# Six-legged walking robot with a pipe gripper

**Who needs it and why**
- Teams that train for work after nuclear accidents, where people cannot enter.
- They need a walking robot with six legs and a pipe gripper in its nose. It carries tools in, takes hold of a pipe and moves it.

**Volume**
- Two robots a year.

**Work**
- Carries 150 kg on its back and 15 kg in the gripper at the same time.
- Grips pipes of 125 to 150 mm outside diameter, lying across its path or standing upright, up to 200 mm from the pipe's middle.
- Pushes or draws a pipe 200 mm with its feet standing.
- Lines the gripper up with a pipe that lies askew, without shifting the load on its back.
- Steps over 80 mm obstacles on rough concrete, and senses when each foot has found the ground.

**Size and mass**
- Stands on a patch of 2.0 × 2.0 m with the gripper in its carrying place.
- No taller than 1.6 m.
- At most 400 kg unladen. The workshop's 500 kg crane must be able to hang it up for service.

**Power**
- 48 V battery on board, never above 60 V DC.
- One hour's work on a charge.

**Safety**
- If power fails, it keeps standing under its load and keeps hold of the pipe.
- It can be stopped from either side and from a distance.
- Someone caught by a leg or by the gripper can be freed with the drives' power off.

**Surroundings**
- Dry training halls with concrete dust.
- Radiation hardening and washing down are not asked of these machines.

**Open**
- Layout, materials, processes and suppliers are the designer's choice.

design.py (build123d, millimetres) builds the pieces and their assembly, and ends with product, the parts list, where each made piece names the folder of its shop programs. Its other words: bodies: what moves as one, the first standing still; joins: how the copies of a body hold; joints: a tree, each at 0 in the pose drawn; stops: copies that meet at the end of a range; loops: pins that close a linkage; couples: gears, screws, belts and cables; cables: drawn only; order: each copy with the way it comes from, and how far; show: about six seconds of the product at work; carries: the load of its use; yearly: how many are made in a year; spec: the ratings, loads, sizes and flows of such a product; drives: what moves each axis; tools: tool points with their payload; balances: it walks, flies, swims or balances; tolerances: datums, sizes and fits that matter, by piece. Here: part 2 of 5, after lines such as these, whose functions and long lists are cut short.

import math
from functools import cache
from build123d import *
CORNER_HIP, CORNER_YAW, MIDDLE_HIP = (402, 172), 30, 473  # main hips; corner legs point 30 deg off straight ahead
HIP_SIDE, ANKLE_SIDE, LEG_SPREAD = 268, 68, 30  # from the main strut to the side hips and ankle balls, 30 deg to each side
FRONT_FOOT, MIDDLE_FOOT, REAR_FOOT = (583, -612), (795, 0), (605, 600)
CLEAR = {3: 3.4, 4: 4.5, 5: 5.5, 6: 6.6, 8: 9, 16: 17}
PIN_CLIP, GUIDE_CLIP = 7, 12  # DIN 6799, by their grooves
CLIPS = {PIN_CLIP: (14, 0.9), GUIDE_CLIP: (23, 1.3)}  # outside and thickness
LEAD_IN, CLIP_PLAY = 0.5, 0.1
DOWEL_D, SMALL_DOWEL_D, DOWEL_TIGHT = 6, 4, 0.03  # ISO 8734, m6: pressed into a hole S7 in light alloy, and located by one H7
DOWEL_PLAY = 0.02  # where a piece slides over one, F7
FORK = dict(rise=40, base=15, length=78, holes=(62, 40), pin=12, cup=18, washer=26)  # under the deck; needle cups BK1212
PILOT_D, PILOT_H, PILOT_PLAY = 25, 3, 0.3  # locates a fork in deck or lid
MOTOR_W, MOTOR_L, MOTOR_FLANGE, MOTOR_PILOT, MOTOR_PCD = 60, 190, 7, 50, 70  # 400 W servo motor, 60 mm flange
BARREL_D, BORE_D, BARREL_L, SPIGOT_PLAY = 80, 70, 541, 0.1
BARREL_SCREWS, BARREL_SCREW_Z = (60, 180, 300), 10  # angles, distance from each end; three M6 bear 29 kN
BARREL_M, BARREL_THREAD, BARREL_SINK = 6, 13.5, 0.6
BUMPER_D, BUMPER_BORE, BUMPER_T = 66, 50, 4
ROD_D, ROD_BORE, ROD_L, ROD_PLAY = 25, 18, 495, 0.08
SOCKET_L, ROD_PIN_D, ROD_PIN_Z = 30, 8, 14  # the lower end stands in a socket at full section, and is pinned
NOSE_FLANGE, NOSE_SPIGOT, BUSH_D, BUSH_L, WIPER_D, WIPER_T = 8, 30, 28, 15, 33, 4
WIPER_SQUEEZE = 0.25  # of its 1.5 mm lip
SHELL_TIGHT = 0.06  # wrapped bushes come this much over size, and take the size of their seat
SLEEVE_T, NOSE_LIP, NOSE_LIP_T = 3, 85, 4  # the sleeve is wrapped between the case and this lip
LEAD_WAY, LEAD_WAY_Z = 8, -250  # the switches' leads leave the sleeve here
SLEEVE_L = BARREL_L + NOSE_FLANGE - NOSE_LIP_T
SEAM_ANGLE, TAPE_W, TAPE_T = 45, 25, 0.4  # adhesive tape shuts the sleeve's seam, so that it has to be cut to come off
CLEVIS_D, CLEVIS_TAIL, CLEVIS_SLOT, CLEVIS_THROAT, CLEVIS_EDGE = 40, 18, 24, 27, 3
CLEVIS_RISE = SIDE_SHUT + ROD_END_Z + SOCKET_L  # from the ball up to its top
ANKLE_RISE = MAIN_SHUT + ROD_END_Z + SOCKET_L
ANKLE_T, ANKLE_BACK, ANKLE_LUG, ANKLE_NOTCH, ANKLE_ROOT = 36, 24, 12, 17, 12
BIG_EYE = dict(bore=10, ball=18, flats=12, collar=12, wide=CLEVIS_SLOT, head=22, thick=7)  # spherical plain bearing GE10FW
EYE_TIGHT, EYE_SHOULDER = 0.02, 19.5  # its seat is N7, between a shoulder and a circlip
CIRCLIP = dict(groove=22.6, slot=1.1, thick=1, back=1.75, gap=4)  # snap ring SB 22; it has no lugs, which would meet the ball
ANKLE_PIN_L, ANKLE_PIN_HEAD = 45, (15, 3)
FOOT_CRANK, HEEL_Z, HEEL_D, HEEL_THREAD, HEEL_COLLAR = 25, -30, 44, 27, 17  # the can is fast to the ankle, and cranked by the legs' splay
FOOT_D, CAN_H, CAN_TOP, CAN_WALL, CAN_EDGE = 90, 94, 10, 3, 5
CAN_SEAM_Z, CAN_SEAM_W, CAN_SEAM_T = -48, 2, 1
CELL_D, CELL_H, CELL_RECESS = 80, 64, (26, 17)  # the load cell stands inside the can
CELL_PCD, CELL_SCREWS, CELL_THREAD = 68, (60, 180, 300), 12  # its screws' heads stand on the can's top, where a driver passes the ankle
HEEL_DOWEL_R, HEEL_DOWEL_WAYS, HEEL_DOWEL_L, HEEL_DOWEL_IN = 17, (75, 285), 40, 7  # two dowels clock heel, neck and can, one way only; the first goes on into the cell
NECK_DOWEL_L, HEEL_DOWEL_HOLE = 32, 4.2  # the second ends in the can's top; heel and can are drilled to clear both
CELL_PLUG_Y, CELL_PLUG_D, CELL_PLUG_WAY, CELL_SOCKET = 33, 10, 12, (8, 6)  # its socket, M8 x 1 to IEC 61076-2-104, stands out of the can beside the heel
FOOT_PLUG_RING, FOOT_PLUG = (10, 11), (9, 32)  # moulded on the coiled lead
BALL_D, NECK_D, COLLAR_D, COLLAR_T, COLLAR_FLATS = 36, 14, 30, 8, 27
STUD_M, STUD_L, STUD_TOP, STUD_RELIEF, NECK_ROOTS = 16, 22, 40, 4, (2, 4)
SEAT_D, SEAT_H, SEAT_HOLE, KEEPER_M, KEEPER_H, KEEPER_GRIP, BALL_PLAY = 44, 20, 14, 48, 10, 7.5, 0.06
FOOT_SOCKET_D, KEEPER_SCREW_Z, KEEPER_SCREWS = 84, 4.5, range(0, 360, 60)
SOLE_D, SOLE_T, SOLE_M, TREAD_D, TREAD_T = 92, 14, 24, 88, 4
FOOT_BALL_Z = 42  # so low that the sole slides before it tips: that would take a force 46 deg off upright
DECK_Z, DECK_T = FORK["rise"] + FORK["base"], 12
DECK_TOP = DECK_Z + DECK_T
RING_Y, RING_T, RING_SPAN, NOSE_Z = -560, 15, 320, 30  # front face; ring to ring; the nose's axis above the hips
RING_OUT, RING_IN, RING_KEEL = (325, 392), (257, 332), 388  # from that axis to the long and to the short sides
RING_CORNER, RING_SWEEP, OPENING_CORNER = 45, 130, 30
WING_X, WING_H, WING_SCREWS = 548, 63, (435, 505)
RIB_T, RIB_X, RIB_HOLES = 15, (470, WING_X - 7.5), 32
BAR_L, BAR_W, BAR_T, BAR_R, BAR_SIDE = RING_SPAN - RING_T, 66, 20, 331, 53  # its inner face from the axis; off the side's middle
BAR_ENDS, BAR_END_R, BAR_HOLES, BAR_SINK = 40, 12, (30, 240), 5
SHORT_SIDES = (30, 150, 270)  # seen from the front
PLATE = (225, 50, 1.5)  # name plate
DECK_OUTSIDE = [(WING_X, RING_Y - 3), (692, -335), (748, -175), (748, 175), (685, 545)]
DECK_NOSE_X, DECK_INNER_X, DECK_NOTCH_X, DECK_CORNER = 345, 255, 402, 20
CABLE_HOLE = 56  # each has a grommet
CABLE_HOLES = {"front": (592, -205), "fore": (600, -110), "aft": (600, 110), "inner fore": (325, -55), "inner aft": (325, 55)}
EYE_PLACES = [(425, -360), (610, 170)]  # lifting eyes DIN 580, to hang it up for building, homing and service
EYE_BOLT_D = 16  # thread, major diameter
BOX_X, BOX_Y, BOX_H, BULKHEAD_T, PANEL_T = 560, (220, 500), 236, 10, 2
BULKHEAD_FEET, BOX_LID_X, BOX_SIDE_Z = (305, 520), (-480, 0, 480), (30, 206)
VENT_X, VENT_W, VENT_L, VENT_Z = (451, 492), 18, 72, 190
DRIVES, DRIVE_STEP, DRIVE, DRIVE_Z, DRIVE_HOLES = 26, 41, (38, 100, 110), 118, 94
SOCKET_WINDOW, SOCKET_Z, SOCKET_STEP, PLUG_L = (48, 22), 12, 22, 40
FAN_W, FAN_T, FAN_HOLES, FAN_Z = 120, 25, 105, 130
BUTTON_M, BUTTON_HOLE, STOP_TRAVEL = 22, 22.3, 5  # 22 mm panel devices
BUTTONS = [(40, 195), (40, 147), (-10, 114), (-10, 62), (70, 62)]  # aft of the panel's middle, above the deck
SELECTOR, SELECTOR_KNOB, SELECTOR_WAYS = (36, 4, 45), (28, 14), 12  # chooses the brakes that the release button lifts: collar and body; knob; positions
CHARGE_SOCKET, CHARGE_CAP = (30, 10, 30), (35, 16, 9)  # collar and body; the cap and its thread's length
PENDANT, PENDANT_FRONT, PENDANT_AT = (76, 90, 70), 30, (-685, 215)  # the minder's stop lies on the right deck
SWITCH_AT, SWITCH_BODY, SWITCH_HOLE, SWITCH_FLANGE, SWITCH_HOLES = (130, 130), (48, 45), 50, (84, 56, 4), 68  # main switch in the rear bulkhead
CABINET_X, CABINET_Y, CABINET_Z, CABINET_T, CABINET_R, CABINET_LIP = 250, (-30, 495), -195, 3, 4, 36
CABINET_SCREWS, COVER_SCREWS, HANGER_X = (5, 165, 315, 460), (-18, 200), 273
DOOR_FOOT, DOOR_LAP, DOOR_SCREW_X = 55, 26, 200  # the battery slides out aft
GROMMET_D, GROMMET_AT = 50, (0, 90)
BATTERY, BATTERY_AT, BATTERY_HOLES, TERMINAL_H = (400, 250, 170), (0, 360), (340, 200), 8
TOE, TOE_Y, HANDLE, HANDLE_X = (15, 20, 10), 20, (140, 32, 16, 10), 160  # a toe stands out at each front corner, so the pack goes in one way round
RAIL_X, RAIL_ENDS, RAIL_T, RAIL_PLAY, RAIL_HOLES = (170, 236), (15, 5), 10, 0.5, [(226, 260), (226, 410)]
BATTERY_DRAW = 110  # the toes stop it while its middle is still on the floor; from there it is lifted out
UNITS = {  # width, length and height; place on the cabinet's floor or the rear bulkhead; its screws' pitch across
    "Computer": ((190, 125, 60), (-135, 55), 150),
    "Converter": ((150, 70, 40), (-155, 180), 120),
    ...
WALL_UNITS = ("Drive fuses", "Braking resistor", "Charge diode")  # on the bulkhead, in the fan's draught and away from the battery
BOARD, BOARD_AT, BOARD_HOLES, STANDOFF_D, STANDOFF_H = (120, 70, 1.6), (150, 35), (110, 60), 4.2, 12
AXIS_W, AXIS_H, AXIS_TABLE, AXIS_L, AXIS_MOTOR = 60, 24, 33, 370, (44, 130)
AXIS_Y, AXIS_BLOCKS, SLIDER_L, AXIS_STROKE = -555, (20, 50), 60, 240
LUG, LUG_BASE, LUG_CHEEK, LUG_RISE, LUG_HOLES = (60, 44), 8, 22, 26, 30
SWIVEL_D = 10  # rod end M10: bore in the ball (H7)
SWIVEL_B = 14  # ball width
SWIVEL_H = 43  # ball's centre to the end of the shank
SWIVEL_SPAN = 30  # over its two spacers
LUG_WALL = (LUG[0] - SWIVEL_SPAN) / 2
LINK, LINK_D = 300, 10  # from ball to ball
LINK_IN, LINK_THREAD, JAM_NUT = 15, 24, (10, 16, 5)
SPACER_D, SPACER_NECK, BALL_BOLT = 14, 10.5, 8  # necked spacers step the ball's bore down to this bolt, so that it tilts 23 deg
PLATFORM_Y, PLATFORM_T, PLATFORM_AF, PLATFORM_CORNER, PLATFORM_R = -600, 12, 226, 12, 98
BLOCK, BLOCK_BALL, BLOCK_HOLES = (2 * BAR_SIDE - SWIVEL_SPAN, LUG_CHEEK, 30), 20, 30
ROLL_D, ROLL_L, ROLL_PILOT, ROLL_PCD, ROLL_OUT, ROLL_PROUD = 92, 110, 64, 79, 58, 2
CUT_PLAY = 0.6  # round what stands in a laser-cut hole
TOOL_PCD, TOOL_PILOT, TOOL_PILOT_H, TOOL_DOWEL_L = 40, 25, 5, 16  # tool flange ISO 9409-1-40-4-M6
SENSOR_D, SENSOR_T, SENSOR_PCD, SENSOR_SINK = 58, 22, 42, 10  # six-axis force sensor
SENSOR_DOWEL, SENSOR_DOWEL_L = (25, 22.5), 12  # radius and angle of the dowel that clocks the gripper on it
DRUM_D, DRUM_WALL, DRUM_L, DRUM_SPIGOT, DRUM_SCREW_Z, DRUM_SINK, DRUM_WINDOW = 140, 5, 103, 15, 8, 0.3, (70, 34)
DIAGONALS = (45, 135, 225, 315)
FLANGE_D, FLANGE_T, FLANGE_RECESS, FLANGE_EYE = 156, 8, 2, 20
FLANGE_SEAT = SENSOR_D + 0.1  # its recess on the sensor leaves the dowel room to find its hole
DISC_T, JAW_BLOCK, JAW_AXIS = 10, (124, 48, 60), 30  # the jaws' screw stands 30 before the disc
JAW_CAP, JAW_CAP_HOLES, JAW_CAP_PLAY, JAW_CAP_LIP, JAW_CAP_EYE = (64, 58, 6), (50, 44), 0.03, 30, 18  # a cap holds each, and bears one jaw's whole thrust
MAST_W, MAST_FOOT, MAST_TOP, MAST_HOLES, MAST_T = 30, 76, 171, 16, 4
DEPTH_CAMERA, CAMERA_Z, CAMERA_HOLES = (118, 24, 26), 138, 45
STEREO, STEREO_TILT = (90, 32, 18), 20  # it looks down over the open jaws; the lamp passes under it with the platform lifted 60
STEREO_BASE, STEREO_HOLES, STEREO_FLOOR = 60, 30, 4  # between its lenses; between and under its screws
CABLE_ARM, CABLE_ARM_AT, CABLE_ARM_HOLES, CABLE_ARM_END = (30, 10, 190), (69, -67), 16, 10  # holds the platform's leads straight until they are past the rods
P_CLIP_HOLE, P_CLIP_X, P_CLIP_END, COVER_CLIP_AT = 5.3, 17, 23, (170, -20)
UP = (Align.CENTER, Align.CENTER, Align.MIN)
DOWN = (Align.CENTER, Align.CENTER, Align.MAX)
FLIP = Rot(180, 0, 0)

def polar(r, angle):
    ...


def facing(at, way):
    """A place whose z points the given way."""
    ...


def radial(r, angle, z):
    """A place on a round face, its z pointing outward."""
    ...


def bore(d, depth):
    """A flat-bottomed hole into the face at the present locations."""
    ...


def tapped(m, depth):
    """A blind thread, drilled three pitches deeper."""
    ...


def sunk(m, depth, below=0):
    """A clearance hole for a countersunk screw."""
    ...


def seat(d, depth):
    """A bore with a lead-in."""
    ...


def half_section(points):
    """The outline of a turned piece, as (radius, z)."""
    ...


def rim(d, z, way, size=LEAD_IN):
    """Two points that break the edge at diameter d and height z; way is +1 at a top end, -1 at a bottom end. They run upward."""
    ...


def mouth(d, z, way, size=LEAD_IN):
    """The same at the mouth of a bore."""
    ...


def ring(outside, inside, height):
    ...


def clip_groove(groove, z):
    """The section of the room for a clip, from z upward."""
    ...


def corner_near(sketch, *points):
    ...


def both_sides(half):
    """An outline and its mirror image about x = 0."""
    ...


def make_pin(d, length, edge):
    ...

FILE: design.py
NOSE_OUTSIDE = [*rim(NOSE_LIP, -NOSE_FLANGE, -1, 2), (NOSE_LIP / 2, NOSE_LIP_T - NOSE_FLANGE), (BARREL_D / 2, NOSE_LIP_T - NOSE_FLANGE), (BARREL_D / 2, 0),
                ((BORE_D - SPIGOT_PLAY) / 2, 0), *rim(BORE_D - SPIGOT_PLAY, NOSE_SPIGOT, 1, 1)]
NOSE_INSIDE = [*mouth(WIPER_D, -NOSE_FLANGE, -1), (WIPER_D / 2, WIPER_T - NOSE_FLANGE), (BUSH_D / 2, WIPER_T - NOSE_FLANGE), *mouth(BUSH_D, NOSE_SPIGOT, 1)]


def make_nose_cap():
    with BuildPart() as cap:
        revolve(half_section([*NOSE_OUTSIDE, *NOSE_INSIDE[::-1]]), Axis.Z)
        with Locations(*[radial(BORE_D / 2, angle, BARREL_SCREW_Z) for angle in BARREL_SCREWS]):
            tapped(BARREL_M, BARREL_THREAD)
    return cap.part


def make_rod_bush():
    return ring(BUSH_D + SHELL_TIGHT, ROD_D, BUSH_L)


def make_wiper():
    lip, back = (ROD_D - ROD_PLAY) / 2 - WIPER_SQUEEZE, WIPER_D / 2 + 0.1
    with BuildPart() as wiper:
        revolve(half_section([(lip, 0), (back, 0), (back, WIPER_T), (lip + 1.5, WIPER_T), (lip, 1)]), Axis.Z)
    return wiper.part


def make_bumper():
    return ring(BUMPER_D, BUMPER_BORE, BUMPER_T)


def make_sleeve():
    with BuildPart() as sleeve:
        Cylinder(BARREL_D / 2 + SLEEVE_T, SLEEVE_L, align=DOWN)
        Hole(BARREL_D / 2)
        with Locations(radial(BARREL_D / 2 + SLEEVE_T, 0, LEAD_WAY_Z)):
            bore(LEAD_WAY, 2 * SLEEVE_T)
    return sleeve.part


def make_seam_tape():
    r = BARREL_D / 2 + SLEEVE_T
    with BuildPart() as tape:
        revolve(half_section([(r, -SLEEVE_L), (r + TAPE_T, -SLEEVE_L), (r + TAPE_T, 0), (r, 0)]), Axis.Z, math.degrees(TAPE_W / r))
    return tape.part


# ================================================================ ankle and foot
CLEVIS_OUTSIDE = [*rim(CLEVIS_D, -CLEVIS_TAIL, -1, CLEVIS_EDGE), *rim(CLEVIS_D, CLEVIS_RISE, 1, CLEVIS_EDGE)]
PIN_DROP = SOCKET_L - ROD_PIN_Z  # from a socket's mouth to its pin


def make_rod_fork():
    with BuildPart() as clevis:
        revolve(half_section([(0, -CLEVIS_TAIL), *CLEVIS_OUTSIDE, (0, CLEVIS_RISE)]), Axis.Z)
        with Locations((0, 0, CLEVIS_RISE)):
            seat(ROD_D, SOCKET_L)
        with Locations((0, 0, CLEVIS_THROAT)):
            Box(CLEVIS_D, CLEVIS_SLOT, 2 * CLEVIS_D, align=DOWN, mode=Mode.SUBTRACT)
        for d, angle, z in ((BIG_EYE["bore"], 90, 0), (ROD_PIN_D, 0, CLEVIS_RISE - PIN_DROP)):
            with Locations(radial(CLEVIS_D / 2, angle, z)):
                bore(d, CLEVIS_D)
    return clevis.part


ANKLE_CLIP_Z = -CLEVIS_D - CLIPS[PIN_CLIP][1] - 2 * CLIP_PLAY


def make_ankle_pin():
    with BuildPart() as pin:
        Cylinder(BIG_EYE["bore"] / 2 - 0.01, ANKLE_PIN_L, align=DOWN)
        chamfer(pin.edges().sort_by(Axis.Z)[0], 1)
        Cylinder(ANKLE_PIN_HEAD[0] / 2, ANKLE_PIN_HEAD[1], align=UP)
        revolve(clip_groove(PIN_CLIP, ANKLE_CLIP_Z), Axis.Z, mode=Mode.SUBTRACT)
    return pin.part


ANKLE_WAYS = (180 - LEG_SPREAD, 180 + LEG_SPREAD)
LUG_FACES = [Rot(0, 0, angle) * facing((ANKLE_SIDE, i * ANKLE_LUG / 2, 0), (0, i, 0)) for angle, i in zip(ANKLE_WAYS, (-1, 1))]
EYE_SEAT_L, CIRCLIP_Z = (ANKLE_LUG + BIG_EYE["thick"]) / 2, (BIG_EYE["thick"] - ANKLE_LUG) / 2  # from a lug's face: the shoulder, and the groove's inner flank
HEEL, HEEL_L = Pos(0, 0, HEEL_Z) * Rot(0, -FOOT_CRANK, 0), 41
HEEL_DOWELS = [polar(HEEL_DOWEL_R, angle) for angle in HEEL_DOWEL_WAYS]
CELL_HOLES = [polar(CELL_PCD / 2, angle) for angle in CELL_SCREWS]


def make_ankle():
    """Two lugs hold the side struts' bearings in the plane z = 0; the main rod comes from above and the foot hangs below."""
    (x, y), (dx, dy) = polar(ANKLE_SIDE + ANKLE_T / 2, ANKLE_WAYS[0]), polar(ANKLE_LUG / 2, ANKLE_WAYS[0] - 90)
    slope = math.tan(math.radians(LEG_SPREAD))
    notch, root = (x - dx + (y - dy) / slope, 0), (x + dx + (y + dy - ANKLE_BACK) / slope, ANKLE_BACK)
    half = [(x - dx, y - dy), (x + dx, y + dy), root, (ANKLE_BACK / 2, ANKLE_BACK), (ANKLE_BACK, ANKLE_BACK / 2)]
    with BuildPart() as ankle:
        with BuildSketch() as plan:
            Polygon(notch, *[(x, -y) for x, y in half], *half[::-1], align=None)
            fillet(corner_near(plan, notch), ANKLE_NOTCH)
            fillet(corner_near(plan, root, (root[0], -root[1])), ANKLE_ROOT)
            fillet(corner_near(plan, *[(x, i * y) for x, y in half if (x, y) != root for i in (-1, 1)]), 2)
        extrude(amount=ANKLE_T / 2, both=True)
        Cylinder(CLEVIS_D / 2, ANKLE_RISE, align=UP)
        with Locations((0, 0, ANKLE_RISE)):
            seat(ROD_D, SOCKET_L)
        with Locations(radial(CLEVIS_D / 2, 90, ANKLE_RISE - PIN_DROP)):
            bore(ROD_PIN_D, CLEVIS_D)
        Cylinder(HEEL_D / 2, HEEL_L, align=DOWN)
        with Locations(HEEL * FLIP):
            Cylinder(HEEL_D, HEEL_L, align=UP, mode=Mode.SUBTRACT)
            tapped(STUD_M, HEEL_THREAD)
        with Locations(*[HEEL * Pos(x, y) * FLIP for x, y in HEEL_DOWELS]):
            bore(HEEL_DOWEL_HOLE, HEEL_DOWEL_IN + 2)
        with Locations(*LUG_FACES):
            seat(BIG_EYE["head"] - EYE_TIGHT, EYE_SEAT_L)
            bore(EYE_SHOULDER, ANKLE_LUG)
            with Locations((0, 0, CIRCLIP_Z)):
                Cylinder(CIRCLIP["groove"] / 2, CIRCLIP["slot"], align=UP, mode=Mode.SUBTRACT)
    return ankle.part


def stud_end(z, length, way):
    """A thread with its relief, from a collar's face at z outward; way is +1 or -1."""
    r = STUD_M / 2
    return [(r - 1.5, z), (r - 1.5, z + way * STUD_RELIEF), (r, z + way * STUD_RELIEF), *rim(STUD_M, z + way * length, way, 1.5)[::way]]


def spanner_flats(flats, d, height):
    """Cuts them on a collar about the present locations."""
    with GridLocations(flats + 10, 0, 2, 1):
        Box(10, d, height, mode=Mode.SUBTRACT)


NECK_OUTSIDE = [*rim(HEEL_D, -HEEL_COLLAR, -1), *rim(HEEL_D, 0, 1)]


def make_foot_neck():
    """Stands between the ankle's heel and the can, and carries the dowels."""
    with BuildPart() as neck:
        revolve(half_section([(0, -HEEL_COLLAR), *NECK_OUTSIDE, (0, 0)]), Axis.Z)
        bore(CLEAR[STUD_M], HEEL_COLLAR)
        with Locations(*HEEL_DOWELS):
            bore(SMALL_DOWEL_D - DOWEL_TIGHT, HEEL_COLLAR)
    return neck.part


STUD_SHANK = [(NECK_D / 2, STUD_TOP - COLLAR_T), (COLLAR_D / 2, STUD_TOP - COLLAR_T), (COLLAR_D / 2, STUD_TOP), *stud_end(STUD_TOP, STUD_L, 1)]


def make_foot_stud():
    """The ball's centre is the origin."""
    with BuildPart() as stud:
        Sphere((BALL_D - BALL_PLAY) / 2)
        revolve(half_section([(0, 0), (NECK_D / 2, 0), *STUD_SHANK, (0, STUD_TOP + STUD_L)]), Axis.Z)
        for z, radius in zip((BALL_D / 2, STUD_TOP - COLLAR_T), NECK_ROOTS):
            fillet(stud.edges().filter_by(GeomType.CIRCLE).sort_by_distance((0, 0, z))[0], radius)
        with Locations((0, 0, STUD_TOP)):
            spanner_flats(COLLAR_FLATS, COLLAR_D, 2 * COLLAR_T)
    return stud.part


def make_ball_seat():
    with BuildPart() as cup:
        Cylinder((SEAT_D - BALL_PLAY) / 2, SEAT_H, align=DOWN)
        chamfer(cup.edges().sort_by(Axis.Z)[0], 1)
        Sphere(BALL_D / 2, mode=Mode.SUBTRACT)
        Hole(SEAT_HOLE / 2)  # holds grease
    return cup.part


KEEPER_MOUTH = math.sqrt((BALL_D / 2) ** 2 - KEEPER_GRIP**2)
KEEPER_PINS = 42


def make_ball_keeper():
    with BuildPart() as keeper:
        Cylinder(KEEPER_M / 2, KEEPER_H, align=UP)
        chamfer(keeper.edges().filter_by(GeomType.CIRCLE), 1)
        Sphere(BALL_D / 2, mode=Mode.SUBTRACT)
        with Locations((0, 0, KEEPER_GRIP)):  # the neck swings in this cone
            Cone(KEEPER_MOUTH, KEEPER_MOUTH + KEEPER_H - KEEPER_GRIP, KEEPER_H - KEEPER_GRIP, align=UP, mode=Mode.SUBTRACT)
        with Locations((0, 0, KEEPER_H)):
            with PolarLocations(KEEPER_PINS / 2, 2):
                bore(2, 2.5)
    return keeper.part


SOLE_Z = TREAD_T + SOLE_T - FOOT_BALL_Z  # the sole's top, from the ball's centre
FOOT_SOCKET_OUTSIDE = [*rim(SOLE_M, SOLE_Z - SOLE_T + 2, -1, 1), (SOLE_M / 2, SOLE_Z - 3), (SOLE_M / 2 - 1.2, SOLE_Z - 3), (SOLE_M / 2 - 1.2, SOLE_Z),
                       *rim(FOOT_SOCKET_D, SOLE_Z, -1), *rim(FOOT_SOCKET_D, KEEPER_H, 1, 1)]
FOOT_SOCKET_INSIDE = [(SEAT_D / 2, -SEAT_H), (SEAT_D / 2, -5), (KEEPER_M / 2 + 0.25, -5), (KEEPER_M / 2 + 0.25, -1), (KEEPER_M / 2, -1), (KEEPER_M / 2, KEEPER_H)]


def make_foot_socket():
    """Holds the ball's seat and keeper close above the sole; set screws lock the keeper."""
    with BuildPart() as socket:
        revolve(half_section([(0, FOOT_SOCKET_OUTSIDE[0][1]), *FOOT_SOCKET_OUTSIDE, *FOOT_SOCKET_INSIDE[::-1], (0, -SEAT_H)]), Axis.Z)
        with Locations(*[radial(FOOT_SOCKET_D / 2, angle, KEEPER_SCREW_Z) for angle in KEEPER_SCREWS]):
            bore(5, (FOOT_SOCKET_D - SEAT_D) / 2)
    return socket.part


CAN_OUTSIDE = [*rim(FOOT_D, -CAN_H, -1), *rim(FOOT_D, 0, 1, CAN_EDGE)]
CAN_INSIDE = [*mouth(FOOT_D - 2 * CAN_WALL, -CAN_H, -1), (FOOT_D / 2 - CAN_WALL, -CAN_TOP), (CLEAR[STUD_M] / 2, -CAN_TOP), (CLEAR[STUD_M] / 2, 0)]


def make_foot_can():
    """Its top lies on z = 0; the skirt guards the load cell and the ball."""
    with BuildPart() as can:
        revolve(half_section([*CAN_OUTSIDE, *CAN_INSIDE[::-1]]), Axis.Z)
        with BuildSketch(Plane.XY.offset(CAN_SEAM_Z)):
            Circle(FOOT_D)
            Circle(FOOT_D / 2 - CAN_SEAM_T, mode=Mode.SUBTRACT)
        extrude(amount=CAN_SEAM_W, mode=Mode.SUBTRACT)
        for d, centres in ((CELL_PLUG_WAY, [(0, CELL_PLUG_Y)]), (CLEAR[6], CELL_HOLES), (HEEL_DOWEL_HOLE, HEEL_DOWELS)):
            with Locations(*centres):
                bore(d, CAN_TOP)
    return can.part


CELL_PLUG_Z = CELL_H + CAN_TOP + 1  # the socket's shoulder


def make_foot_sensor():
    with BuildPart() as cell:
        Cylinder(CELL_D / 2, CELL_H, align=UP)
        with BuildSketch(Plane.XY.offset(CELL_H / 2)):  # the gap between its two halves
            Circle(CELL_D)
            Circle(CELL_D / 2 - 3, mode=Mode.SUBTRACT)
        extrude(amount=3, mode=Mode.SUBTRACT)
        with Locations(FLIP):
            bore(STUD_M, STUD_L + 3)
        with Locations((0, 0, CELL_H)):
            bore(*CELL_RECESS)
            with Locations(*CELL_HOLES):
                bore(6, CELL_THREAD)
            with Locations(*HEEL_DOWELS):
                bore(SMALL_DOWEL_D + DOWEL_PLAY, HEEL_DOWEL_IN)
        with Locations((0, CELL_PLUG_Y, CELL_PLUG_Z)):  # socket
            Cylinder(CELL_PLUG_D / 2, CELL_PLUG_Z - CELL_H, align=DOWN)
            Cylinder(CELL_SOCKET[0] / 2, CELL_SOCKET[1], align=UP)
    return cell.part


def make_foot_plug():
    with BuildPart() as plug:
        for d, length in (FOOT_PLUG_RING, FOOT_PLUG):
            Cylinder(d / 2, length, align=UP)
        chamfer(plug.edges().sort_by(Axis.Z)[-1], 1.5)
        with Locations(FLIP):
            bore(*CELL_SOCKET)
    return plug.part


SOLE_OUTSIDE = [*rim(SOLE_D, 0, -1, 2), *rim(SOLE_D, SOLE_T, 1, 2)]


def make_sole():
    with BuildPart() as sole:
        revolve(half_section([(SOLE_M / 2, 0), *SOLE_OUTSIDE, (SOLE_M / 2, SOLE_T)]), Axis.Z)
    return sole.part


def make_tread():
    return ring(TREAD_D, SOLE_M + 6, TREAD_T)


# ================================================================ frame
def nose_edge(angle, distance, z):
    """Where a side of the nose, that far from its axis in that direction, is at height z."""
    across, rise = polar(1, angle)
    return (distance - (z - NOSE_Z) * rise) / across, z


def side_point(angle, distance, aside):
    """A point on the nose's face, that far from its axis toward a short side, and that far aside of the side's middle."""
    (x, z), (dx, dz) = polar(distance, angle), polar(aside, angle + 90)
    return x + dx, NOSE_Z + z + dz


RING_HOLES = [side_point(angle, BAR_R + BAR_END_R, i * BAR_SIDE + j * BAR_ENDS / 2) for angle in SHORT_SIDES for i in (-1, 1) for j in (-1, 1)]
RING_HOLES += [(i * x, DECK_TOP + WING_H / 2 + j * RIB_HOLES / 2) for x in RIB_X for i in (-1, 1) for j in (-1, 1)]
WING_HOLES = [i * x for x in WING_SCREWS for i in (-1, 1)]
OPENING_TOP = NOSE_Z + RING_IN[0]


def make_ring():
    """Drawn as seen from outside; its wings stand on the decks."""
    keel, shoulder, brow = nose_edge(-30, RING_OUT[0], NOSE_Z - RING_KEEL), nose_edge(30, RING_OUT[1], DECK_TOP + WING_H), nose_edge(30, RING_OUT[1], NOSE_Z + RING_OUT[0])
    opening = [nose_edge(-30, RING_IN[0], NOSE_Z - RING_IN[1]), nose_edge(-30, RING_IN[0], NOSE_Z + RING_IN[1] - RING_IN[0]), nose_edge(30, RING_IN[1], OPENING_TOP)]
    with BuildPart() as part:
        with BuildSketch() as face:
            Polygon(*both_sides([keel, nose_edge(-30, RING_OUT[0], DECK_TOP), (WING_X, DECK_TOP), (WING_X, DECK_TOP + WING_H), shoulder, brow]), align=None)
            fillet(corner_near(face, *both_sides([keel, brow])), RING_CORNER)
            fillet(corner_near(face, *both_sides([shoulder])), RING_SWEEP)
            Polygon(*both_sides(opening), align=None, mode=Mode.SUBTRACT)
            fillet(corner_near(face, *both_sides(opening)), OPENING_CORNER)
        extrude(amount=RING_T)
        with Locations(*[(x, y, RING_T) for x, y in RING_HOLES]):
            sunk(6, RING_T)
        with Locations(*[facing((x, DECK_TOP, RING_T / 2), (0, -1, 0)) for x in WING_HOLES]):
            tapped(8, 21)
        with Locations(*[facing((i * STEREO_HOLES / 2, OPENING_TOP, RING_T / 2), (0, -1, 0)) for i in (-1, 1)]):  # for a camera
            tapped(4, 10)
    return part.part


BAR_END_HOLES = [((i * BAR_ENDS / 2, j * BAR_L / 2, -BAR_END_R), (0, j, 0)) for i in (-1, 1) for j in (-1, 1)]
RIB_END_HOLES = [((i * RIB_HOLES / 2, j * BAR_L / 2, -RIB_T / 2), (0, j, 0)) for i in (-1, 1) for j in (-1, 1)]


def make_axis_bar():
    with BuildPart() as bar:
        Box(BAR_W, BAR_L, BAR_T, align=DOWN)
        with Locations(*[facing(*hole) for hole in BAR_END_HOLES]):
            tapped(6, 18)
        with Locations(Pos(0, 0, -BAR_T) * FLIP):
            with GridLocations(*BAR_HOLES, 2, 2):
                bore(CLEAR[5], BAR_T)
                bore(10, BAR_SINK)
    return bar.part


def make_wing_rib():
    with BuildPart() as rib:
        Box(WING_H, BAR_L, RIB_T, align=DOWN)
        with Locations(*[facing(*hole) for hole in RIB_END_HOLES]):
            tapped(6, 18)
    return rib.part


def make_name_plate():
    with BuildPart() as plate:
        with BuildSketch():
            RectangleRounded(*PLATE[:2], 2)
        extrude(amount=PLATE[2])
    return plate.part


def leg_frames():
    """Each leg's main hip in the body frame, x pointing inboard, and where its foot stands."""
    for side, hand in ((-1, "right"), (1, "left")):
        rows = (("front", CORNER_HIP[0], -CORNER_HIP[1], 90 - CORNER_YAW, FRONT_FOOT), ("middle", MIDDLE_HIP, 0, 0, MIDDLE_FOOT), ("rear", *CORNER_HIP, CORNER_YAW - 90, REAR_FOOT))
        for row, x, y, yaw, foot in rows:
            yield f"{hand} {row}", Pos(side * x, y, 0) * Rot(0, 0, yaw if side < 0 else 180 - yaw), Vector(side * foot[0], foot[1], FOOT_BALL_Z)


def hips_of(leg):
    return [leg, *[leg * Pos(*polar(HIP_SIDE, angle)) for angle in ANKLE_WAYS]]


LEGS = list(leg_frames())
FORK_HOLES = [(i * FORK["holes"][0] / 2, j * FORK["holes"][1] / 2) for i in (-1, 1) for j in (-1, 1)]
RING_MIDDLES = (RING_Y + RING_T / 2, RING_Y + RING_SPAN + RING_T / 2)
BULKHEAD_MIDDLES = (BOX_Y[0] + BULKHEAD_T / 2, BOX_Y[1] - BULKHEAD_T / 2)
DECK_HIPS = [hip for _, leg, _ in LEGS[3:] for hip in hips_of(leg)]
DECK_HOLES = {  # by diameter
    PILOT_D: [tuple(hip.position)[:2] for hip in DECK_HIPS],
    CLEAR[8]: [*[tuple((hip * Pos(x, y)).position)[:2] for hip in DECK_HIPS for x, y in FORK_HOLES], *[(x, y) for x in WING_SCREWS for y in RING_MIDDLES]],
    CLEAR[6]: [(x, y) for x in BULKHEAD_FEET for y in BULKHEAD_MIDDLES],
    CLEAR[EYE_BOLT_D]: EYE_PLACES,
}
DECK_THREADS = {6: [(HANGER_X, y) for y in CABINET_SCREWS], 4: [(HANGER_X, y) for y in COVER_SCREWS]}


def make_deck():
    """Carries the nine hips of one side; turned over, it serves the other."""
    notch = RING_T / 2 + 3
    inside = [(DECK_INNER_X, DECK_OUTSIDE[-1][1]), (DECK_INNER_X, RING_MIDDLES[1] + notch), (DECK_NOTCH_X, RING_MIDDLES[1] + notch), (DECK_NOTCH_X, RING_MIDDLES[1] - notch),
              (DECK_NOSE_X, RING_MIDDLES[1] - notch), (DECK_NOSE_X, RING_MIDDLES[0] + notch), (DECK_NOTCH_X, RING_MIDDLES[0] + notch), (DECK_NOTCH_X, RING_MIDDLES[0] - notch)]
    with BuildPart() as deck:
        with BuildSketch() as plan:
            Polygon(*DECK_OUTSIDE, *inside, align=None)
            fillet(corner_near(plan, *DECK_OUTSIDE), DECK_CORNER)
            fillet(corner_near(plan, *inside), 6)
            with Locations(*CABLE_HOLES.values()):
                Circle(CABLE_HOLE / 2, mode=Mode.SUBTRACT)
            for d, centres in (*DECK_HOLES.items(), *DECK_THREADS.items()):
                with Locations(*centres):
                    Circle(d / 2, mode=Mode.SUBTRACT)
        extrude(amount=DECK_T)
    return deck.part

# ================================================================ drive box
DRIVE_X = [DRIVE_STEP * (k - (DRIVES - 1) / 2) for k in range(DRIVES)]
DRIVE_SCREWS = [(x, DRIVE_Z + j * DRIVE_HOLES / 2) for x in DRIVE_X for j in (-1, 1)]
FAN_SCREWS = [(i * FAN_HOLES / 2, FAN_Z + j * FAN_HOLES / 2) for i in (-1, 1) for j in (-1, 1)]
SWITCH_SCREWS = [(SWITCH_AT[0] + i * SWITCH_HOLES / 2, SWITCH_AT[1]) for i in (-1, 1)]
DOOR_SCREWS = [(i * DOOR_SCREW_X, DOOR_LAP / 2) for i in (-1, 1)]
REAR_THREADS = FAN_SCREWS + SWITCH_SCREWS + DOOR_SCREWS
UNIT_SCREWS = {name: [(x + i * pitch / 2, y) for i in (-1, 1)] for name, (_, (x, y), pitch) in UNITS.items()}
REAR_HOLES = [hole for name in WALL_UNITS for hole in UNIT_SCREWS[name]]
BULKHEAD_EDGES = [  # thread, depth, mouth, way out
    *[(6, 16, (i * x, 0, BULKHEAD_T / 2), (0, -1, 0)) for x in BULKHEAD_FEET for i in (-1, 1)],
    *[(4, 10, (x, BOX_H, BULKHEAD_T / 2), (0, 1, 0)) for x in BOX_LID_X],
    *[(4, 10, (i * BOX_X, z, BULKHEAD_T / 2), (i, 0, 0)) for z in BOX_SIDE_Z for i in (-1, 1)],
]


def bulkhead(openings):
    """A deep beam from deck to deck, and a wall of the drive box."""
    with BuildPart() as part:
        with BuildSketch():
            Rectangle(2 * BOX_X, BOX_H, align=(Align.CENTER, Align.MIN))
            add(openings, mode=Mode.SUBTRACT)
        extrude(amount=BULKHEAD_T)
        for m, depth, point, out in BULKHEAD_EDGES:
            with Locations(facing(point, out)):
                tapped(m, depth)
    return part.part


def make_front_bulkhead():
    """The drives are screwed to it, and lose their heat through it."""
    with BuildSketch() as openings:
        with Locations(*[(x, DRIVE_Z + SOCKET_Z) for x in DRIVE_X]):
            SlotOverall(*SOCKET_WINDOW, rotation=90)
        with Locations(*[(i * x, VENT_Z) for x in VENT_X for i in (-1, 1)]):
            SlotOverall(VENT_L, VENT_W, rotation=90)
        with Locations(*DRIVE_SCREWS):
            Circle(CLEAR[4] / 2)
    return bulkhead(openings.sketch)


def make_rear_bulkhead():
    with BuildSketch() as openings:
        with Locations((0, FAN_Z)):
            with GridLocations(20, 0, 5, 1):  # the fan's grille
                SlotOverall(FAN_HOLES - 5, 10, rotation=90)
        with Locations(SWITCH_AT):
            Circle(SWITCH_HOLE / 2)
        with Locations(*REAR_THREADS):
            Circle(2)
        with Locations(*REAR_HOLES):
            Circle(CLEAR[4] / 2)
    return bulkhead(openings.sketch)


def panel(length, width, holes):
    with BuildPart() as part:
        with BuildSketch():
            RectangleRounded(length, width, 2)
            for d, centres in holes.items():
                with Locations(*centres):
                    Circle(d / 2, mode=Mode.SUBTRACT)
        extrude(amount=PANEL_T)
    return part.part


BOX_L = BOX_Y[1] - BOX_Y[0]
BOX_LID_HOLES = [(x, j * (BOX_L - BULKHEAD_T) / 2) for x in BOX_LID_X for j in (-1, 1)]
BOX_SIDE_HOLES = [(i * (BOX_L - BULKHEAD_T) / 2, z - BOX_H / 2) for z in BOX_SIDE_Z for i in (-1, 1)]
BUTTON_PLACES = [(y, z - BOX_H / 2) for y, z in BUTTONS]
RADIO_AT = (200, 80)
COVER_Y = (CABINET_Y[0] - 6, BOX_Y[0] - 1)
COVER_HOLES = [(i * HANGER_X, y - sum(COVER_Y) / 2) for y in COVER_SCREWS for i in (-1, 1)]


def make_box_lid():
    return panel(2 * (BOX_X + PANEL_T), BOX_L, {CLEAR[4]: BOX_LID_HOLES, BUTTON_HOLE: [RADIO_AT]})


def make_box_side():
    return panel(BOX_L, BOX_H, {CLEAR[4]: BOX_SIDE_HOLES, BUTTON_HOLE: BUTTON_PLACES})


def make_cabinet_cover():
    middle = sum(COVER_Y) / 2
    grommet, clip = (GROMMET_AT[0], GROMMET_AT[1] - middle), (COVER_CLIP_AT[0] + P_CLIP_X, COVER_CLIP_AT[1] - middle)
    return panel(2 * (CABINET_X + CABINET_LIP), COVER_Y[1] - COVER_Y[0], {CLEAR[4]: COVER_HOLES, GROMMET_D: [grommet], CLEAR[5]: [clip]})


def make_grommet(hole, wall):
    r, lip = hole / 2, round(hole / 14)
    groove = [(r + lip, 0), (r, 0), (r, wall), (r + lip, wall)]
    with BuildPart() as grommet:
        revolve(half_section([(r - 4, -3), (r + lip / 2, -3), *groove, (r + lip / 2, wall + 3), (r - 4, wall + 3)]), Axis.Z)
    return grommet.part


def make_servo_drive():
    """It lies behind z = 0; its motor plug and resolver plug stand out through the bulkhead."""
    with BuildPart() as drive:
        Box(DRIVE[0], DRIVE[2], DRIVE[1], align=DOWN)
        with Locations((0, SOCKET_Z - SOCKET_STEP / 2), (0, SOCKET_Z + SOCKET_STEP / 2)):
            Cylinder(8, PLUG_L, align=UP)
        with GridLocations(0, DRIVE_HOLES, 1, 2):
            bore(4, 9)
    return drive.part


def make_fan():
    with BuildPart() as fan:
        with BuildSketch():
            RectangleRounded(FAN_W, FAN_W, 5)
            Circle(FAN_W / 2 - 3, mode=Mode.SUBTRACT)
            with GridLocations(FAN_HOLES, FAN_HOLES, 2, 2):
                Circle(CLEAR[4] / 2, mode=Mode.SUBTRACT)
            Circle(22)
        extrude(amount=FAN_T)
        with Locations((0, 0, FAN_T / 2)):
            with PolarLocations(39, 7):
                Box(38, 26, 1.5, rotation=(40, 0, 0))
    return fan.part


def panel_device(collar_d, collar_h, behind, socket=None):
    """Anything for a 22 mm panel hole: the collar stands on z = 0."""
    with BuildPart() as device:
        Cylinder(collar_d / 2, collar_h, align=UP)
        chamfer(device.edges().sort_by(Axis.Z)[-1], collar_h / 8)
        Cylinder(BUTTON_M / 2, behind, align=DOWN)
        if socket:
            with Locations((0, 0, collar_h)):
                bore(*socket)
    return device.part


def make_main_switch():
    """Its flange stands on z = 0; the two studs are at the back."""
    with BuildPart() as switch:
        with BuildSketch():
            SlotOverall(*SWITCH_FLANGE[:2])
            with GridLocations(SWITCH_HOLES, 0, 2, 1):
                Circle(CLEAR[4] / 2, mode=Mode.SUBTRACT)
        extrude(amount=SWITCH_FLANGE[2])
        Cylinder(SWITCH_BODY[0] / 2, SWITCH_BODY[1], align=DOWN)
        with Locations((0, 0, -SWITCH_BODY[1])):
            with GridLocations(SWITCH_BODY[0] / 2, 0, 2, 1):
                Cylinder(5, TERMINAL_H, align=DOWN)
        with Locations((0, 0, SWITCH_FLANGE[2])):
            bore(12.1, 15)
    return switch.part


def make_switch_knob():
    with BuildPart() as knob:
        with Locations((0, 0, SWITCH_FLANGE[2] + 0.1)):
            Cylinder(6, 15, align=DOWN)
            Cylinder(22, 5, align=UP)
            Box(10, 40, 20, align=UP)
    return knob.part


def make_selector_knob():
    d, height = SELECTOR_KNOB
    with BuildPart() as knob:
        with Locations((0, 0, SELECTOR[1] + 0.1)):
            Cylinder(3, 15, align=DOWN)
            Cylinder(d / 2, 4, align=UP)
            Box(7, d - 2, height, align=UP)
    return knob.part


def make_charge_cap():
    """Its floor, on z = 0, is screwed down on the socket's rim."""
    d, height, skirt = CHARGE_CAP
    with BuildPart() as cap:
        with Locations((0, 0, -skirt)):
            Cylinder(d / 2, height, align=UP)
        chamfer(cap.edges().sort_by(Axis.Z)[-1], 2)
        bore(CHARGE_SOCKET[0], skirt)
    return cap.part


def make_stop_head():
    with BuildPart() as head:
        with Locations((0, 0, 20)):
            Cylinder(20, 19, align=UP)
            fillet(head.edges().sort_by(Axis.Z)[-1], 9)
            Cylinder(9, 14, align=DOWN)
    return head.part


def make_stop_pendant():
    """A desk-shaped case with the mushroom on its rear face; in one piece"""
    width, length, height = PENDANT
    with BuildPart() as pendant:
        with BuildSketch(Plane.YZ):
            Polygon((-length / 2, 0), (length / 2, 0), (length / 2, height), (-length / 2, PENDANT_FRONT), align=None)
        extrude(amount=width / 2, both=True)
        fillet(pendant.edges().filter_by(Axis.X), 4)
        with Locations(facing((0, length / 2, height / 2 + 5), (0, 1, 0))):
            Cylinder(12, 12, align=UP)
            with Locations((0, 0, 12)):
                Cone(20, 15, 12, align=UP)
    return pendant.part


# ================================================================ cabinet
CABINET_L = CABINET_Y[1] - CABINET_Y[0]
FLOOR_UNITS = [name for name in UNITS if name not in WALL_UNITS]
RAIL_SCREWS = [(i * x, y) for x, y in RAIL_HOLES for i in (-1, 1)]
BATTERY_SCREWS = [(BATTERY_AT[0] + i * BATTERY_HOLES[0] / 2, BATTERY_AT[1] + j * BATTERY_HOLES[1] / 2) for i in (-1, 1) for j in (-1, 1)]
STANDOFFS = [(BOARD_AT[0] + i * BOARD_HOLES[0] / 2, BOARD_AT[1] + j * BOARD_HOLES[1] / 2) for i in (-1, 1) for j in (-1, 1)]
FLOOR_HOLES = {CLEAR[4]: [hole for name in FLOOR_UNITS for hole in UNIT_SCREWS[name]], CLEAR[6]: BATTERY_SCREWS + RAIL_SCREWS, STANDOFF_D: STANDOFFS}


def make_cabinet():
    """A folded trough that hangs under the decks by its lips."""
    t, lip = CABINET_T, CABINET_X + CABINET_LIP
    outer = [(CABINET_X, CABINET_Z), (CABINET_X - t, DECK_Z)]  # the outside of each bend
    inner = [(CABINET_X, DECK_Z - t), (CABINET_X - t, CABINET_Z + t)]
    with BuildPart() as cabinet:
        with BuildSketch(Plane.XZ.offset(-CABINET_Y[1])) as section:
            Polygon(*both_sides([outer[0], inner[0], (lip, DECK_Z - t), (lip, DECK_Z), outer[1], inner[1]]), align=None)
        extrude(amount=CABINET_L)
        for corners, radius in ((outer, CABINET_R + t), (inner, CABINET_R)):
            fillet([cabinet.edges().filter_by(Axis.Y).sort_by_distance((x, sum(CABINET_Y) / 2, z))[0] for x, z in both_sides(corners)], radius)
        with Locations(*[(i * HANGER_X, y, DECK_Z) for y in CABINET_SCREWS for i in (-1, 1)]):
            bore(CLEAR[6], t)
        for d, centres in FLOOR_HOLES.items():
            with Locations(*[(x, y, CABINET_Z + t) for x, y in centres]):
                bore(d, t)
    return cabinet.part


def make_cabinet_end():
    with BuildPart() as end:
        with BuildSketch() as face:
            Rectangle(2 * CABINET_X, DECK_TOP - 1 - CABINET_Z, align=(Align.CENTER, Align.MIN))
            fillet(face.vertices(), CABINET_R + CABINET_T)
        extrude(amount=CABINET_T)
    return end.part


DOOR_Y = (BOX_Y[1] - DOOR_FOOT, BOX_Y[1])


def make_battery_door():
    """Its top laps the rear bulkhead; its foot lies under the cabinet's floor, on the battery's rear screws."""
    t, (toe, back), top = CABINET_T, DOOR_Y, DECK_TOP + DOOR_LAP
    with BuildPart() as door:
        with BuildSketch(Plane.YZ) as section:
            Polygon((toe, CABINET_Z - t), (back + t, CABINET_Z - t), (back + t, top), (back, top), (back, CABINET_Z), (toe, CABINET_Z), align=None)
        extrude(amount=CABINET_X, both=True)
        for y, z, radius in ((back + t, CABINET_Z - t, CABINET_R + t), (back, CABINET_Z, CABINET_R)):
            fillet(door.edges().filter_by(Axis.X).sort_by_distance((0, y, z))[0], radius)
        with Locations(*[(x, y, CABINET_Z) for x, y in BATTERY_SCREWS[1::2]]):
            bore(CLEAR[6], t)
        with Locations(*[facing((x, back + t, DECK_TOP + z), (0, 1, 0)) for x, z in DOOR_SCREWS]):
            bore(CLEAR[5], t)
    return door.part


def make_battery():
    with BuildPart() as battery:
        Box(*BATTERY, align=UP)
        fillet(battery.edges().filter_by(Axis.Z), 10)
        with Locations((0, BATTERY[1] / 2 - 20, BATTERY[2])):
            with GridLocations(BATTERY[0] / 2, 0, 2, 1):
                Cylinder(9, TERMINAL_H, align=UP)
        with Locations((0, TOE_Y - BATTERY[1] / 2, 0)):
            Box(BATTERY[0] + 2 * TOE[0], *TOE[1:], align=UP)
        with Locations(FLIP):
            with GridLocations(*BATTERY_HOLES, 2, 2):
                bore(6, 12)
        length, height, wide, thick = HANDLE
        with BuildSketch(*[Plane.YZ.offset(i * HANDLE_X).shift_origin((i * HANDLE_X, 0, BATTERY[2])) for i in (-1, 1)]):
            RectangleRounded(length, 2 * (height + thick), 2 * thick)
            RectangleRounded(length - 2 * thick, 2 * height, thick, mode=Mode.SUBTRACT)
        extrude(amount=wide / 2, both=True)
    return battery.part


def make_battery_rail():
    """Guides one side of the pack, stops it in line with its screws, and catches its toe when it is drawn out; turned over, it serves the other side."""
    front, rear = BATTERY_AT[1] - BATTERY[1] / 2, BATTERY_AT[1] + BATTERY[1] / 2
    side, catch = BATTERY[0] / 2 + RAIL_PLAY, front + TOE_Y + TOE[1] / 2 + BATTERY_DRAW
    (inner, outer), (nose, flare) = RAIL_X, RAIL_ENDS
    with BuildPart() as rail:
        with BuildSketch() as plan:
            Polygon((inner, front), (inner, front - nose), (outer, front - nose), (outer, rear + flare), (side + flare, rear + flare), (side, rear - 2 * flare),
                    (side, catch), (side + TOE[0], catch), (side + TOE[0], front), align=None)
            fillet(plan.vertices(), 2)
            with Locations(*RAIL_HOLES):
                Circle(6 / 2, mode=Mode.SUBTRACT)
        extrude(amount=RAIL_T)
    return rail.part


def make_unit(name, fins=0):
    """A boxed electrical unit with four terminals on top and two threads below."""
    (width, length, height), _, pitch = UNITS[name]
    with BuildPart() as unit:
        Box(width, length, height, align=UP)
        with Locations((0, 0, height)):
            if fins:
                with GridLocations(width / (fins + 1), 0, fins, 1):
                    Box(5, length / 2 - 10, 8, align=DOWN, mode=Mode.SUBTRACT)
            with GridLocations(width / 2, length * 2 / 3, 2, 2):
                Cylinder(4, TERMINAL_H, align=UP)
        with Locations(FLIP):
            with GridLocations(pitch, 0, 2, 1):
                bore(4, 9)
    return unit.part


def make_brake_board():
    with BuildPart() as board:
        Box(*BOARD, align=UP)
        with GridLocations(*BOARD_HOLES, 2, 2):
            Hole(1.6)
    return board.part


# ================================================================ nose manipulator
AXIS_SCREW_Z = 16
AXIS_MIDDLE = RING_Y + RING_T + BAR_L / 2 - AXIS_Y  # the bar's middle, along the axis


def slide_way(play):
    """The section in which the slider runs."""
    with BuildSketch(Plane.XZ) as way:
        with Locations((0, 6 + play)):
            Rectangle(40 - 2 * play, AXIS_TABLE - 6 - play, align=(Align.CENTER, Align.MIN))
        with Locations((0, AXIS_SCREW_Z)):
            Rectangle(46 - 2 * play, 6 - 2 * play)
            Circle(5 + 2 * play, mode=Mode.SUBTRACT)
    return way.sketch


def make_linear_axis():
    """A steel channel with its ball screw and end blocks; it runs aft from y = 0."""
    along = (Align.CENTER, Align.MIN, Align.MIN)
    with BuildPart() as axis:
        Box(AXIS_W, AXIS_L, AXIS_H, align=along)
        extrude(Pos(0, AXIS_BLOCKS[0], 0) * slide_way(0), -(AXIS_L - sum(AXIS_BLOCKS)), mode=Mode.SUBTRACT)
        for y, length in zip((0, AXIS_L - AXIS_BLOCKS[1]), AXIS_BLOCKS):
            with Locations((0, y, 0)):
                Box(AXIS_W, length, AXIS_TABLE - 1, align=along)
        with Locations(Pos(0, AXIS_MIDDLE, 0) * FLIP):
            with GridLocations(*BAR_HOLES, 2, 2):
                bore(5, 6)
    return axis.part


def make_axis_motor():
    with BuildPart() as motor:
        Box(AXIS_MOTOR[0], AXIS_MOTOR[0], 8, align=UP)
        Cylinder(AXIS_MOTOR[0] / 2, AXIS_MOTOR[1], align=UP)
        chamfer(motor.edges().sort_by(Axis.Z)[-1], 2)
    return motor.part


def make_slider():
    with BuildPart() as slider:
        extrude(slide_way(0.03), SLIDER_L / 2, both=True)
        with Locations((0, 0, AXIS_TABLE)):
            with GridLocations(0, LUG_HOLES, 1, 2):
                bore(5, 10)
    return slider.part


LUG_H = LUG_RISE + LUG_CHEEK / 2


def make_slider_lug():
    """The ball stands over the origin; the wall is narrow, so that the rod swings past it."""
    with BuildPart() as lug:
        Box(*LUG, LUG_BASE, align=UP)
        with Locations((LUG[0] / 2 - LUG_WALL / 2, 0, 0)):
            Box(LUG_WALL, LUG_CHEEK, LUG_H, align=UP)
        with GridLocations(0, LUG_HOLES, 1, 2):
            Hole(CLEAR[5] / 2)
        with Locations(facing((LUG[0] / 2, 0, LUG_RISE), (1, 0, 0))):
            bore(BALL_BOLT, LUG_WALL)
    return lug.part


SPACER_L = (SWIVEL_SPAN - SWIVEL_B) / 2
LINK_L = LINK - 2 * SWIVEL_H + 2 * LINK_IN


def make_ball_spacer():
    """Its wide end spreads the bolt's load, its neck carries the ball's curve on, and its sleeve fills the ball's bore."""
    inside, neck, sleeve, end = BALL_BOLT / 2 + 0.05, SPACER_NECK / 2, SWIVEL_D / 2 - 0.02, SWIVEL_SPAN / 2 - 0.1
    with BuildPart() as spacer:
        revolve(half_section([(inside, 0), (SPACER_D / 2, 0), (SPACER_D / 2, 2), (neck, SPACER_L - 2), (neck, SPACER_L - 0.9), (neck + 1.1, SPACER_L),
                              (sleeve, SPACER_L), (sleeve, end), (inside, end)]), Axis.Z)
    return spacer.part


def make_link_rod():
    return make_pin(LINK_D, LINK_L, 1)


BLOCK_PLACES = [Rot(0, 0, angle - 90) * Pos(0, PLATFORM_R, 0) for angle in SHORT_SIDES]
PLATFORM_HOLES = [*[polar(ROLL_PCD / 2, angle) for angle in DIAGONALS], *[tuple((place * Pos(i * BLOCK_HOLES / 2, 0)).position)[:2] for place in BLOCK_PLACES for i in (-1, 1)],
                  *[(CABLE_ARM_AT[0] + i * CABLE_ARM_HOLES / 2, CABLE_ARM_AT[1]) for i in (-1, 1)]]
MAST_SCREWS = [(0, MAST_FOOT + 8), (0, MAST_FOOT + 8 + MAST_HOLES)]
CABLE_WAY, CABLE_WAY_D = polar(89, -30), 28  # the gripper's cables pass here, in a grommet


def make_platform():
    """Its rear face lies on z = 0, and y is up."""
    with BuildPart() as platform:
        with BuildSketch() as face:
            RegularPolygon(PLATFORM_AF / 2, 6, major_radius=False)
            fillet(face.vertices(), PLATFORM_CORNER)
            Circle((ROLL_PILOT + CUT_PLAY) / 2, mode=Mode.SUBTRACT)
            with Locations(CABLE_WAY):
                Circle(CABLE_WAY_D / 2, mode=Mode.SUBTRACT)
            with Locations(*MAST_SCREWS):
                Circle(2, mode=Mode.SUBTRACT)
        extrude(amount=PLATFORM_T)
        with Locations(*[(x, y, PLATFORM_T) for x, y in PLATFORM_HOLES]):
            sunk(5, PLATFORM_T)
    return platform.part


def make_ball_block():
    with BuildPart() as block:
        Box(*BLOCK, align=DOWN)
        with GridLocations(BLOCK_HOLES, 0, 2, 1):
            tapped(5, 10)
        with Locations(*[facing((i * BLOCK[0] / 2, 0, -BLOCK_BALL), (i, 0, 0)) for i in (-1, 1)]):
            tapped(BALL_BOLT, 17)
    return block.part


ARM_CLIP_SCREW = (-CABLE_ARM_HOLES / 2, CABLE_ARM[1] / 2, CABLE_ARM_END - CABLE_ARM[2])


def make_cable_arm():
    """It stands aft from z = 0, and the leads lie on it."""
    with BuildPart() as arm:
        Box(*CABLE_ARM, align=DOWN)
        with GridLocations(CABLE_ARM_HOLES, 0, 2, 1):
            tapped(5, 10)
        with Locations(facing(ARM_CLIP_SCREW, (0, 1, 0))):
            bore(5, CABLE_ARM[1])
    return arm.part


CAMERA_SCREWS = [(-CAMERA_HOLES / 2, CAMERA_Z), (CAMERA_HOLES / 2, CAMERA_Z), (0, MAST_TOP - 7)]


def make_camera_mast():
    half = [(MAST_W / 2, MAST_FOOT), (MAST_W / 2, CAMERA_Z - 10), (CAMERA_HOLES / 2 + 8, CAMERA_Z - 10), (CAMERA_HOLES / 2 + 8, CAMERA_Z + 10), (7, CAMERA_Z + 10), (7, MAST_TOP)]
    with BuildPart() as mast:
        with BuildSketch() as face:
            Polygon(*both_sides(half), align=None)
            fillet(face.vertices(), 3)
            with Locations(*MAST_SCREWS, *CAMERA_SCREWS):
                Circle(CLEAR[4] / 2, mode=Mode.SUBTRACT)
        extrude(amount=MAST_T)
    return mast.part


def make_depth_camera():
    with BuildPart() as camera:
        with BuildSketch():
            SlotOverall(*DEPTH_CAMERA[:2])
        extrude(amount=DEPTH_CAMERA[2])
        with Locations((0, 0, DEPTH_CAMERA[2])):
            with GridLocations(38, 0, 3, 1):
                bore(12, 1.5)
        with Locations(FLIP):
            with GridLocations(CAMERA_HOLES, 0, 2, 1):
                bore(4, 8)
    return camera.part


def make_work_lamp():
    with BuildPart() as lamp:
        Cylinder(13, 34, align=UP)
        with Locations((0, 0, 34)):
            bore(20, 2)
        with Locations(FLIP):
            bore(4, 8)
    return lamp.part


def make_stereo_camera():
    """It hangs from z = 0, and looks along -y and down."""
    width, depth, height = STEREO
    chin = height * math.tan(math.radians(STEREO_TILT))
    with BuildPart() as camera:
        with BuildSketch(Plane.YZ) as side:
            Polygon((-depth / 2, 0), (chin - depth / 2, -height), (depth / 2, -height), (depth / 2, 0), align=None)
            fillet(side.vertices(), 2)
        extrude(amount=width / 2, both=True)
        with Locations(*[facing((i * STEREO_BASE / 2, (chin - depth) / 2, -height / 2), (0, *polar(1, 180 + STEREO_TILT))) for i in (-1, 1)]):
            bore(10, 1.5)
        with Locations(Pos(0, 0, -height) * FLIP):
            with GridLocations(STEREO_HOLES, 0, 2, 1):
                CounterBoreHole(CLEAR[4] / 2, 4, height - STEREO_FLOOR)
    return camera.part


# ================================================================ gripper: z points forward, y up
ROLL_FACE = PLATFORM_T + ROLL_PROUD
TOOL_HOLES, TOOL_DOWEL = [polar(TOOL_PCD / 2, angle - 45) for angle in DIAGONALS], polar(TOOL_PCD / 2, 45)


def make_roll_drive():
    with BuildPart() as drive:
        Cylinder(ROLL_D / 2, 48, align=DOWN)  # reducer and crossed roller bearing
        Cylinder(ROLL_D / 2 - 8, ROLL_L, align=DOWN)  # motor, brake and encoder
        Cylinder(ROLL_PILOT / 2, PLATFORM_T / 2, align=UP)
        with PolarLocations(ROLL_PCD / 2, 4, 45):
            bore(5, 11)
        with Locations((0, 0, PLATFORM_T / 2)):
            bore(ROLL_OUT + 0.06, 26)
    return drive.part


def make_roll_output():
    with BuildPart() as output:
        with Locations((0, 0, ROLL_FACE)):
            Cylinder(ROLL_OUT / 2, ROLL_FACE + 19.9, align=DOWN)
            seat(TOOL_PILOT, TOOL_PILOT_H + 1)
            with Locations(*TOOL_HOLES):
                bore(6, 11)
            with Locations(TOOL_DOWEL):
                bore(DOWEL_D, TOOL_DOWEL_L / 2 + 1)
    return output.part


def make_force_sensor():
    with BuildPart() as sensor:
        Cylinder(SENSOR_D / 2 - 0.02, SENSOR_T, align=UP)
        Cylinder(TOOL_PILOT / 2 - 0.01, TOOL_PILOT_H, align=DOWN)
        with Locations(Pos(*TOOL_DOWEL) * FLIP):
            bore(DOWEL_D + 0.02, TOOL_DOWEL_L / 2)
        with Locations((0, 0, SENSOR_T)):
            with Locations(*TOOL_HOLES):
                CounterBoreHole(CLEAR[6] / 2, 5.5, SENSOR_SINK)
            with PolarLocations(SENSOR_PCD / 2, 4, 45):
                bore(5, 12)
            with Locations(polar(*SENSOR_DOWEL)):
                bore(SMALL_DOWEL_D + 0.02, SENSOR_DOWEL_L / 2 + 1)
    return sensor.part


DRUM_SEAT = DRUM_D - 2 * DRUM_WALL - 0.2
SPIGOT_BORE = 108
FLANGE_OUTSIDE = [*rim(FLANGE_D, 0, -1, 1), *rim(FLANGE_D, FLANGE_T, 1, 1), (DRUM_SEAT / 2, FLANGE_T), *rim(DRUM_SEAT, FLANGE_T + DRUM_SPIGOT, 1, 1)]
FLANGE_INSIDE = [*mouth(FLANGE_SEAT, 0, -1), (FLANGE_SEAT / 2, FLANGE_RECESS), (FLANGE_EYE / 2, FLANGE_RECESS), (FLANGE_EYE / 2, FLANGE_T), (SPIGOT_BORE / 2, FLANGE_T), (SPIGOT_BORE / 2, FLANGE_T + DRUM_SPIGOT)]


def make_drum_flange():
    with BuildPart() as flange:
        revolve(half_section([*FLANGE_OUTSIDE, *FLANGE_INSIDE[::-1]]), Axis.Z)
        with Locations((0, 0, FLANGE_T)):
            with PolarLocations(SENSOR_PCD / 2, 4, 45):
                bore(CLEAR[5], FLANGE_T)
            with Locations(polar(*SENSOR_DOWEL)):
                bore(SMALL_DOWEL_D - DOWEL_TIGHT, FLANGE_T)
        with Locations(*[radial(DRUM_SEAT / 2 + 0.1, angle, FLANGE_T + DRUM_SCREW_Z) for angle in DIAGONALS]):
            bore(4, 12)
    return flange.part


DRUM_HOLES = [(angle, z) for z in (DRUM_SCREW_Z, DRUM_L - DRUM_SCREW_Z) for angle in DIAGONALS]


def make_drum():
    with BuildPart() as drum:
        Cylinder(DRUM_D / 2, DRUM_L, align=UP)
        Hole(DRUM_D / 2 - DRUM_WALL)
        with BuildSketch(Plane.XZ):
            with Locations((0, DRUM_L / 2)):
                SlotOverall(*DRUM_WINDOW, rotation=90)
        extrude(amount=-DRUM_D, mode=Mode.SUBTRACT)
        with Locations(*[radial(DRUM_D / 2, angle, z) for angle, z in DRUM_HOLES]):
            sunk(4, 6, DRUM_SINK)
    return drum.part


JAW_Z, JAW_FRONT = DISC_T + JAW_AXIS, DISC_T + JAW_BLOCK[2]
GEAR_SCREWS = [polar(MOTOR_PCD / 2, angle - 45) for angle in DIAGONALS]
BLOCK_FACES = [Pos(0, i * JAW_BLOCK[1] / 2, JAW_Z) * Rot(-90 * i, 0, 0) for i in (1, -1)]
JAW_CAP_SCREWS = [(i * JAW_CAP_HOLES[0] / 2, j * JAW_CAP_HOLES[1] / 2) for i in (-1, 1) for j in (-1, 1)]
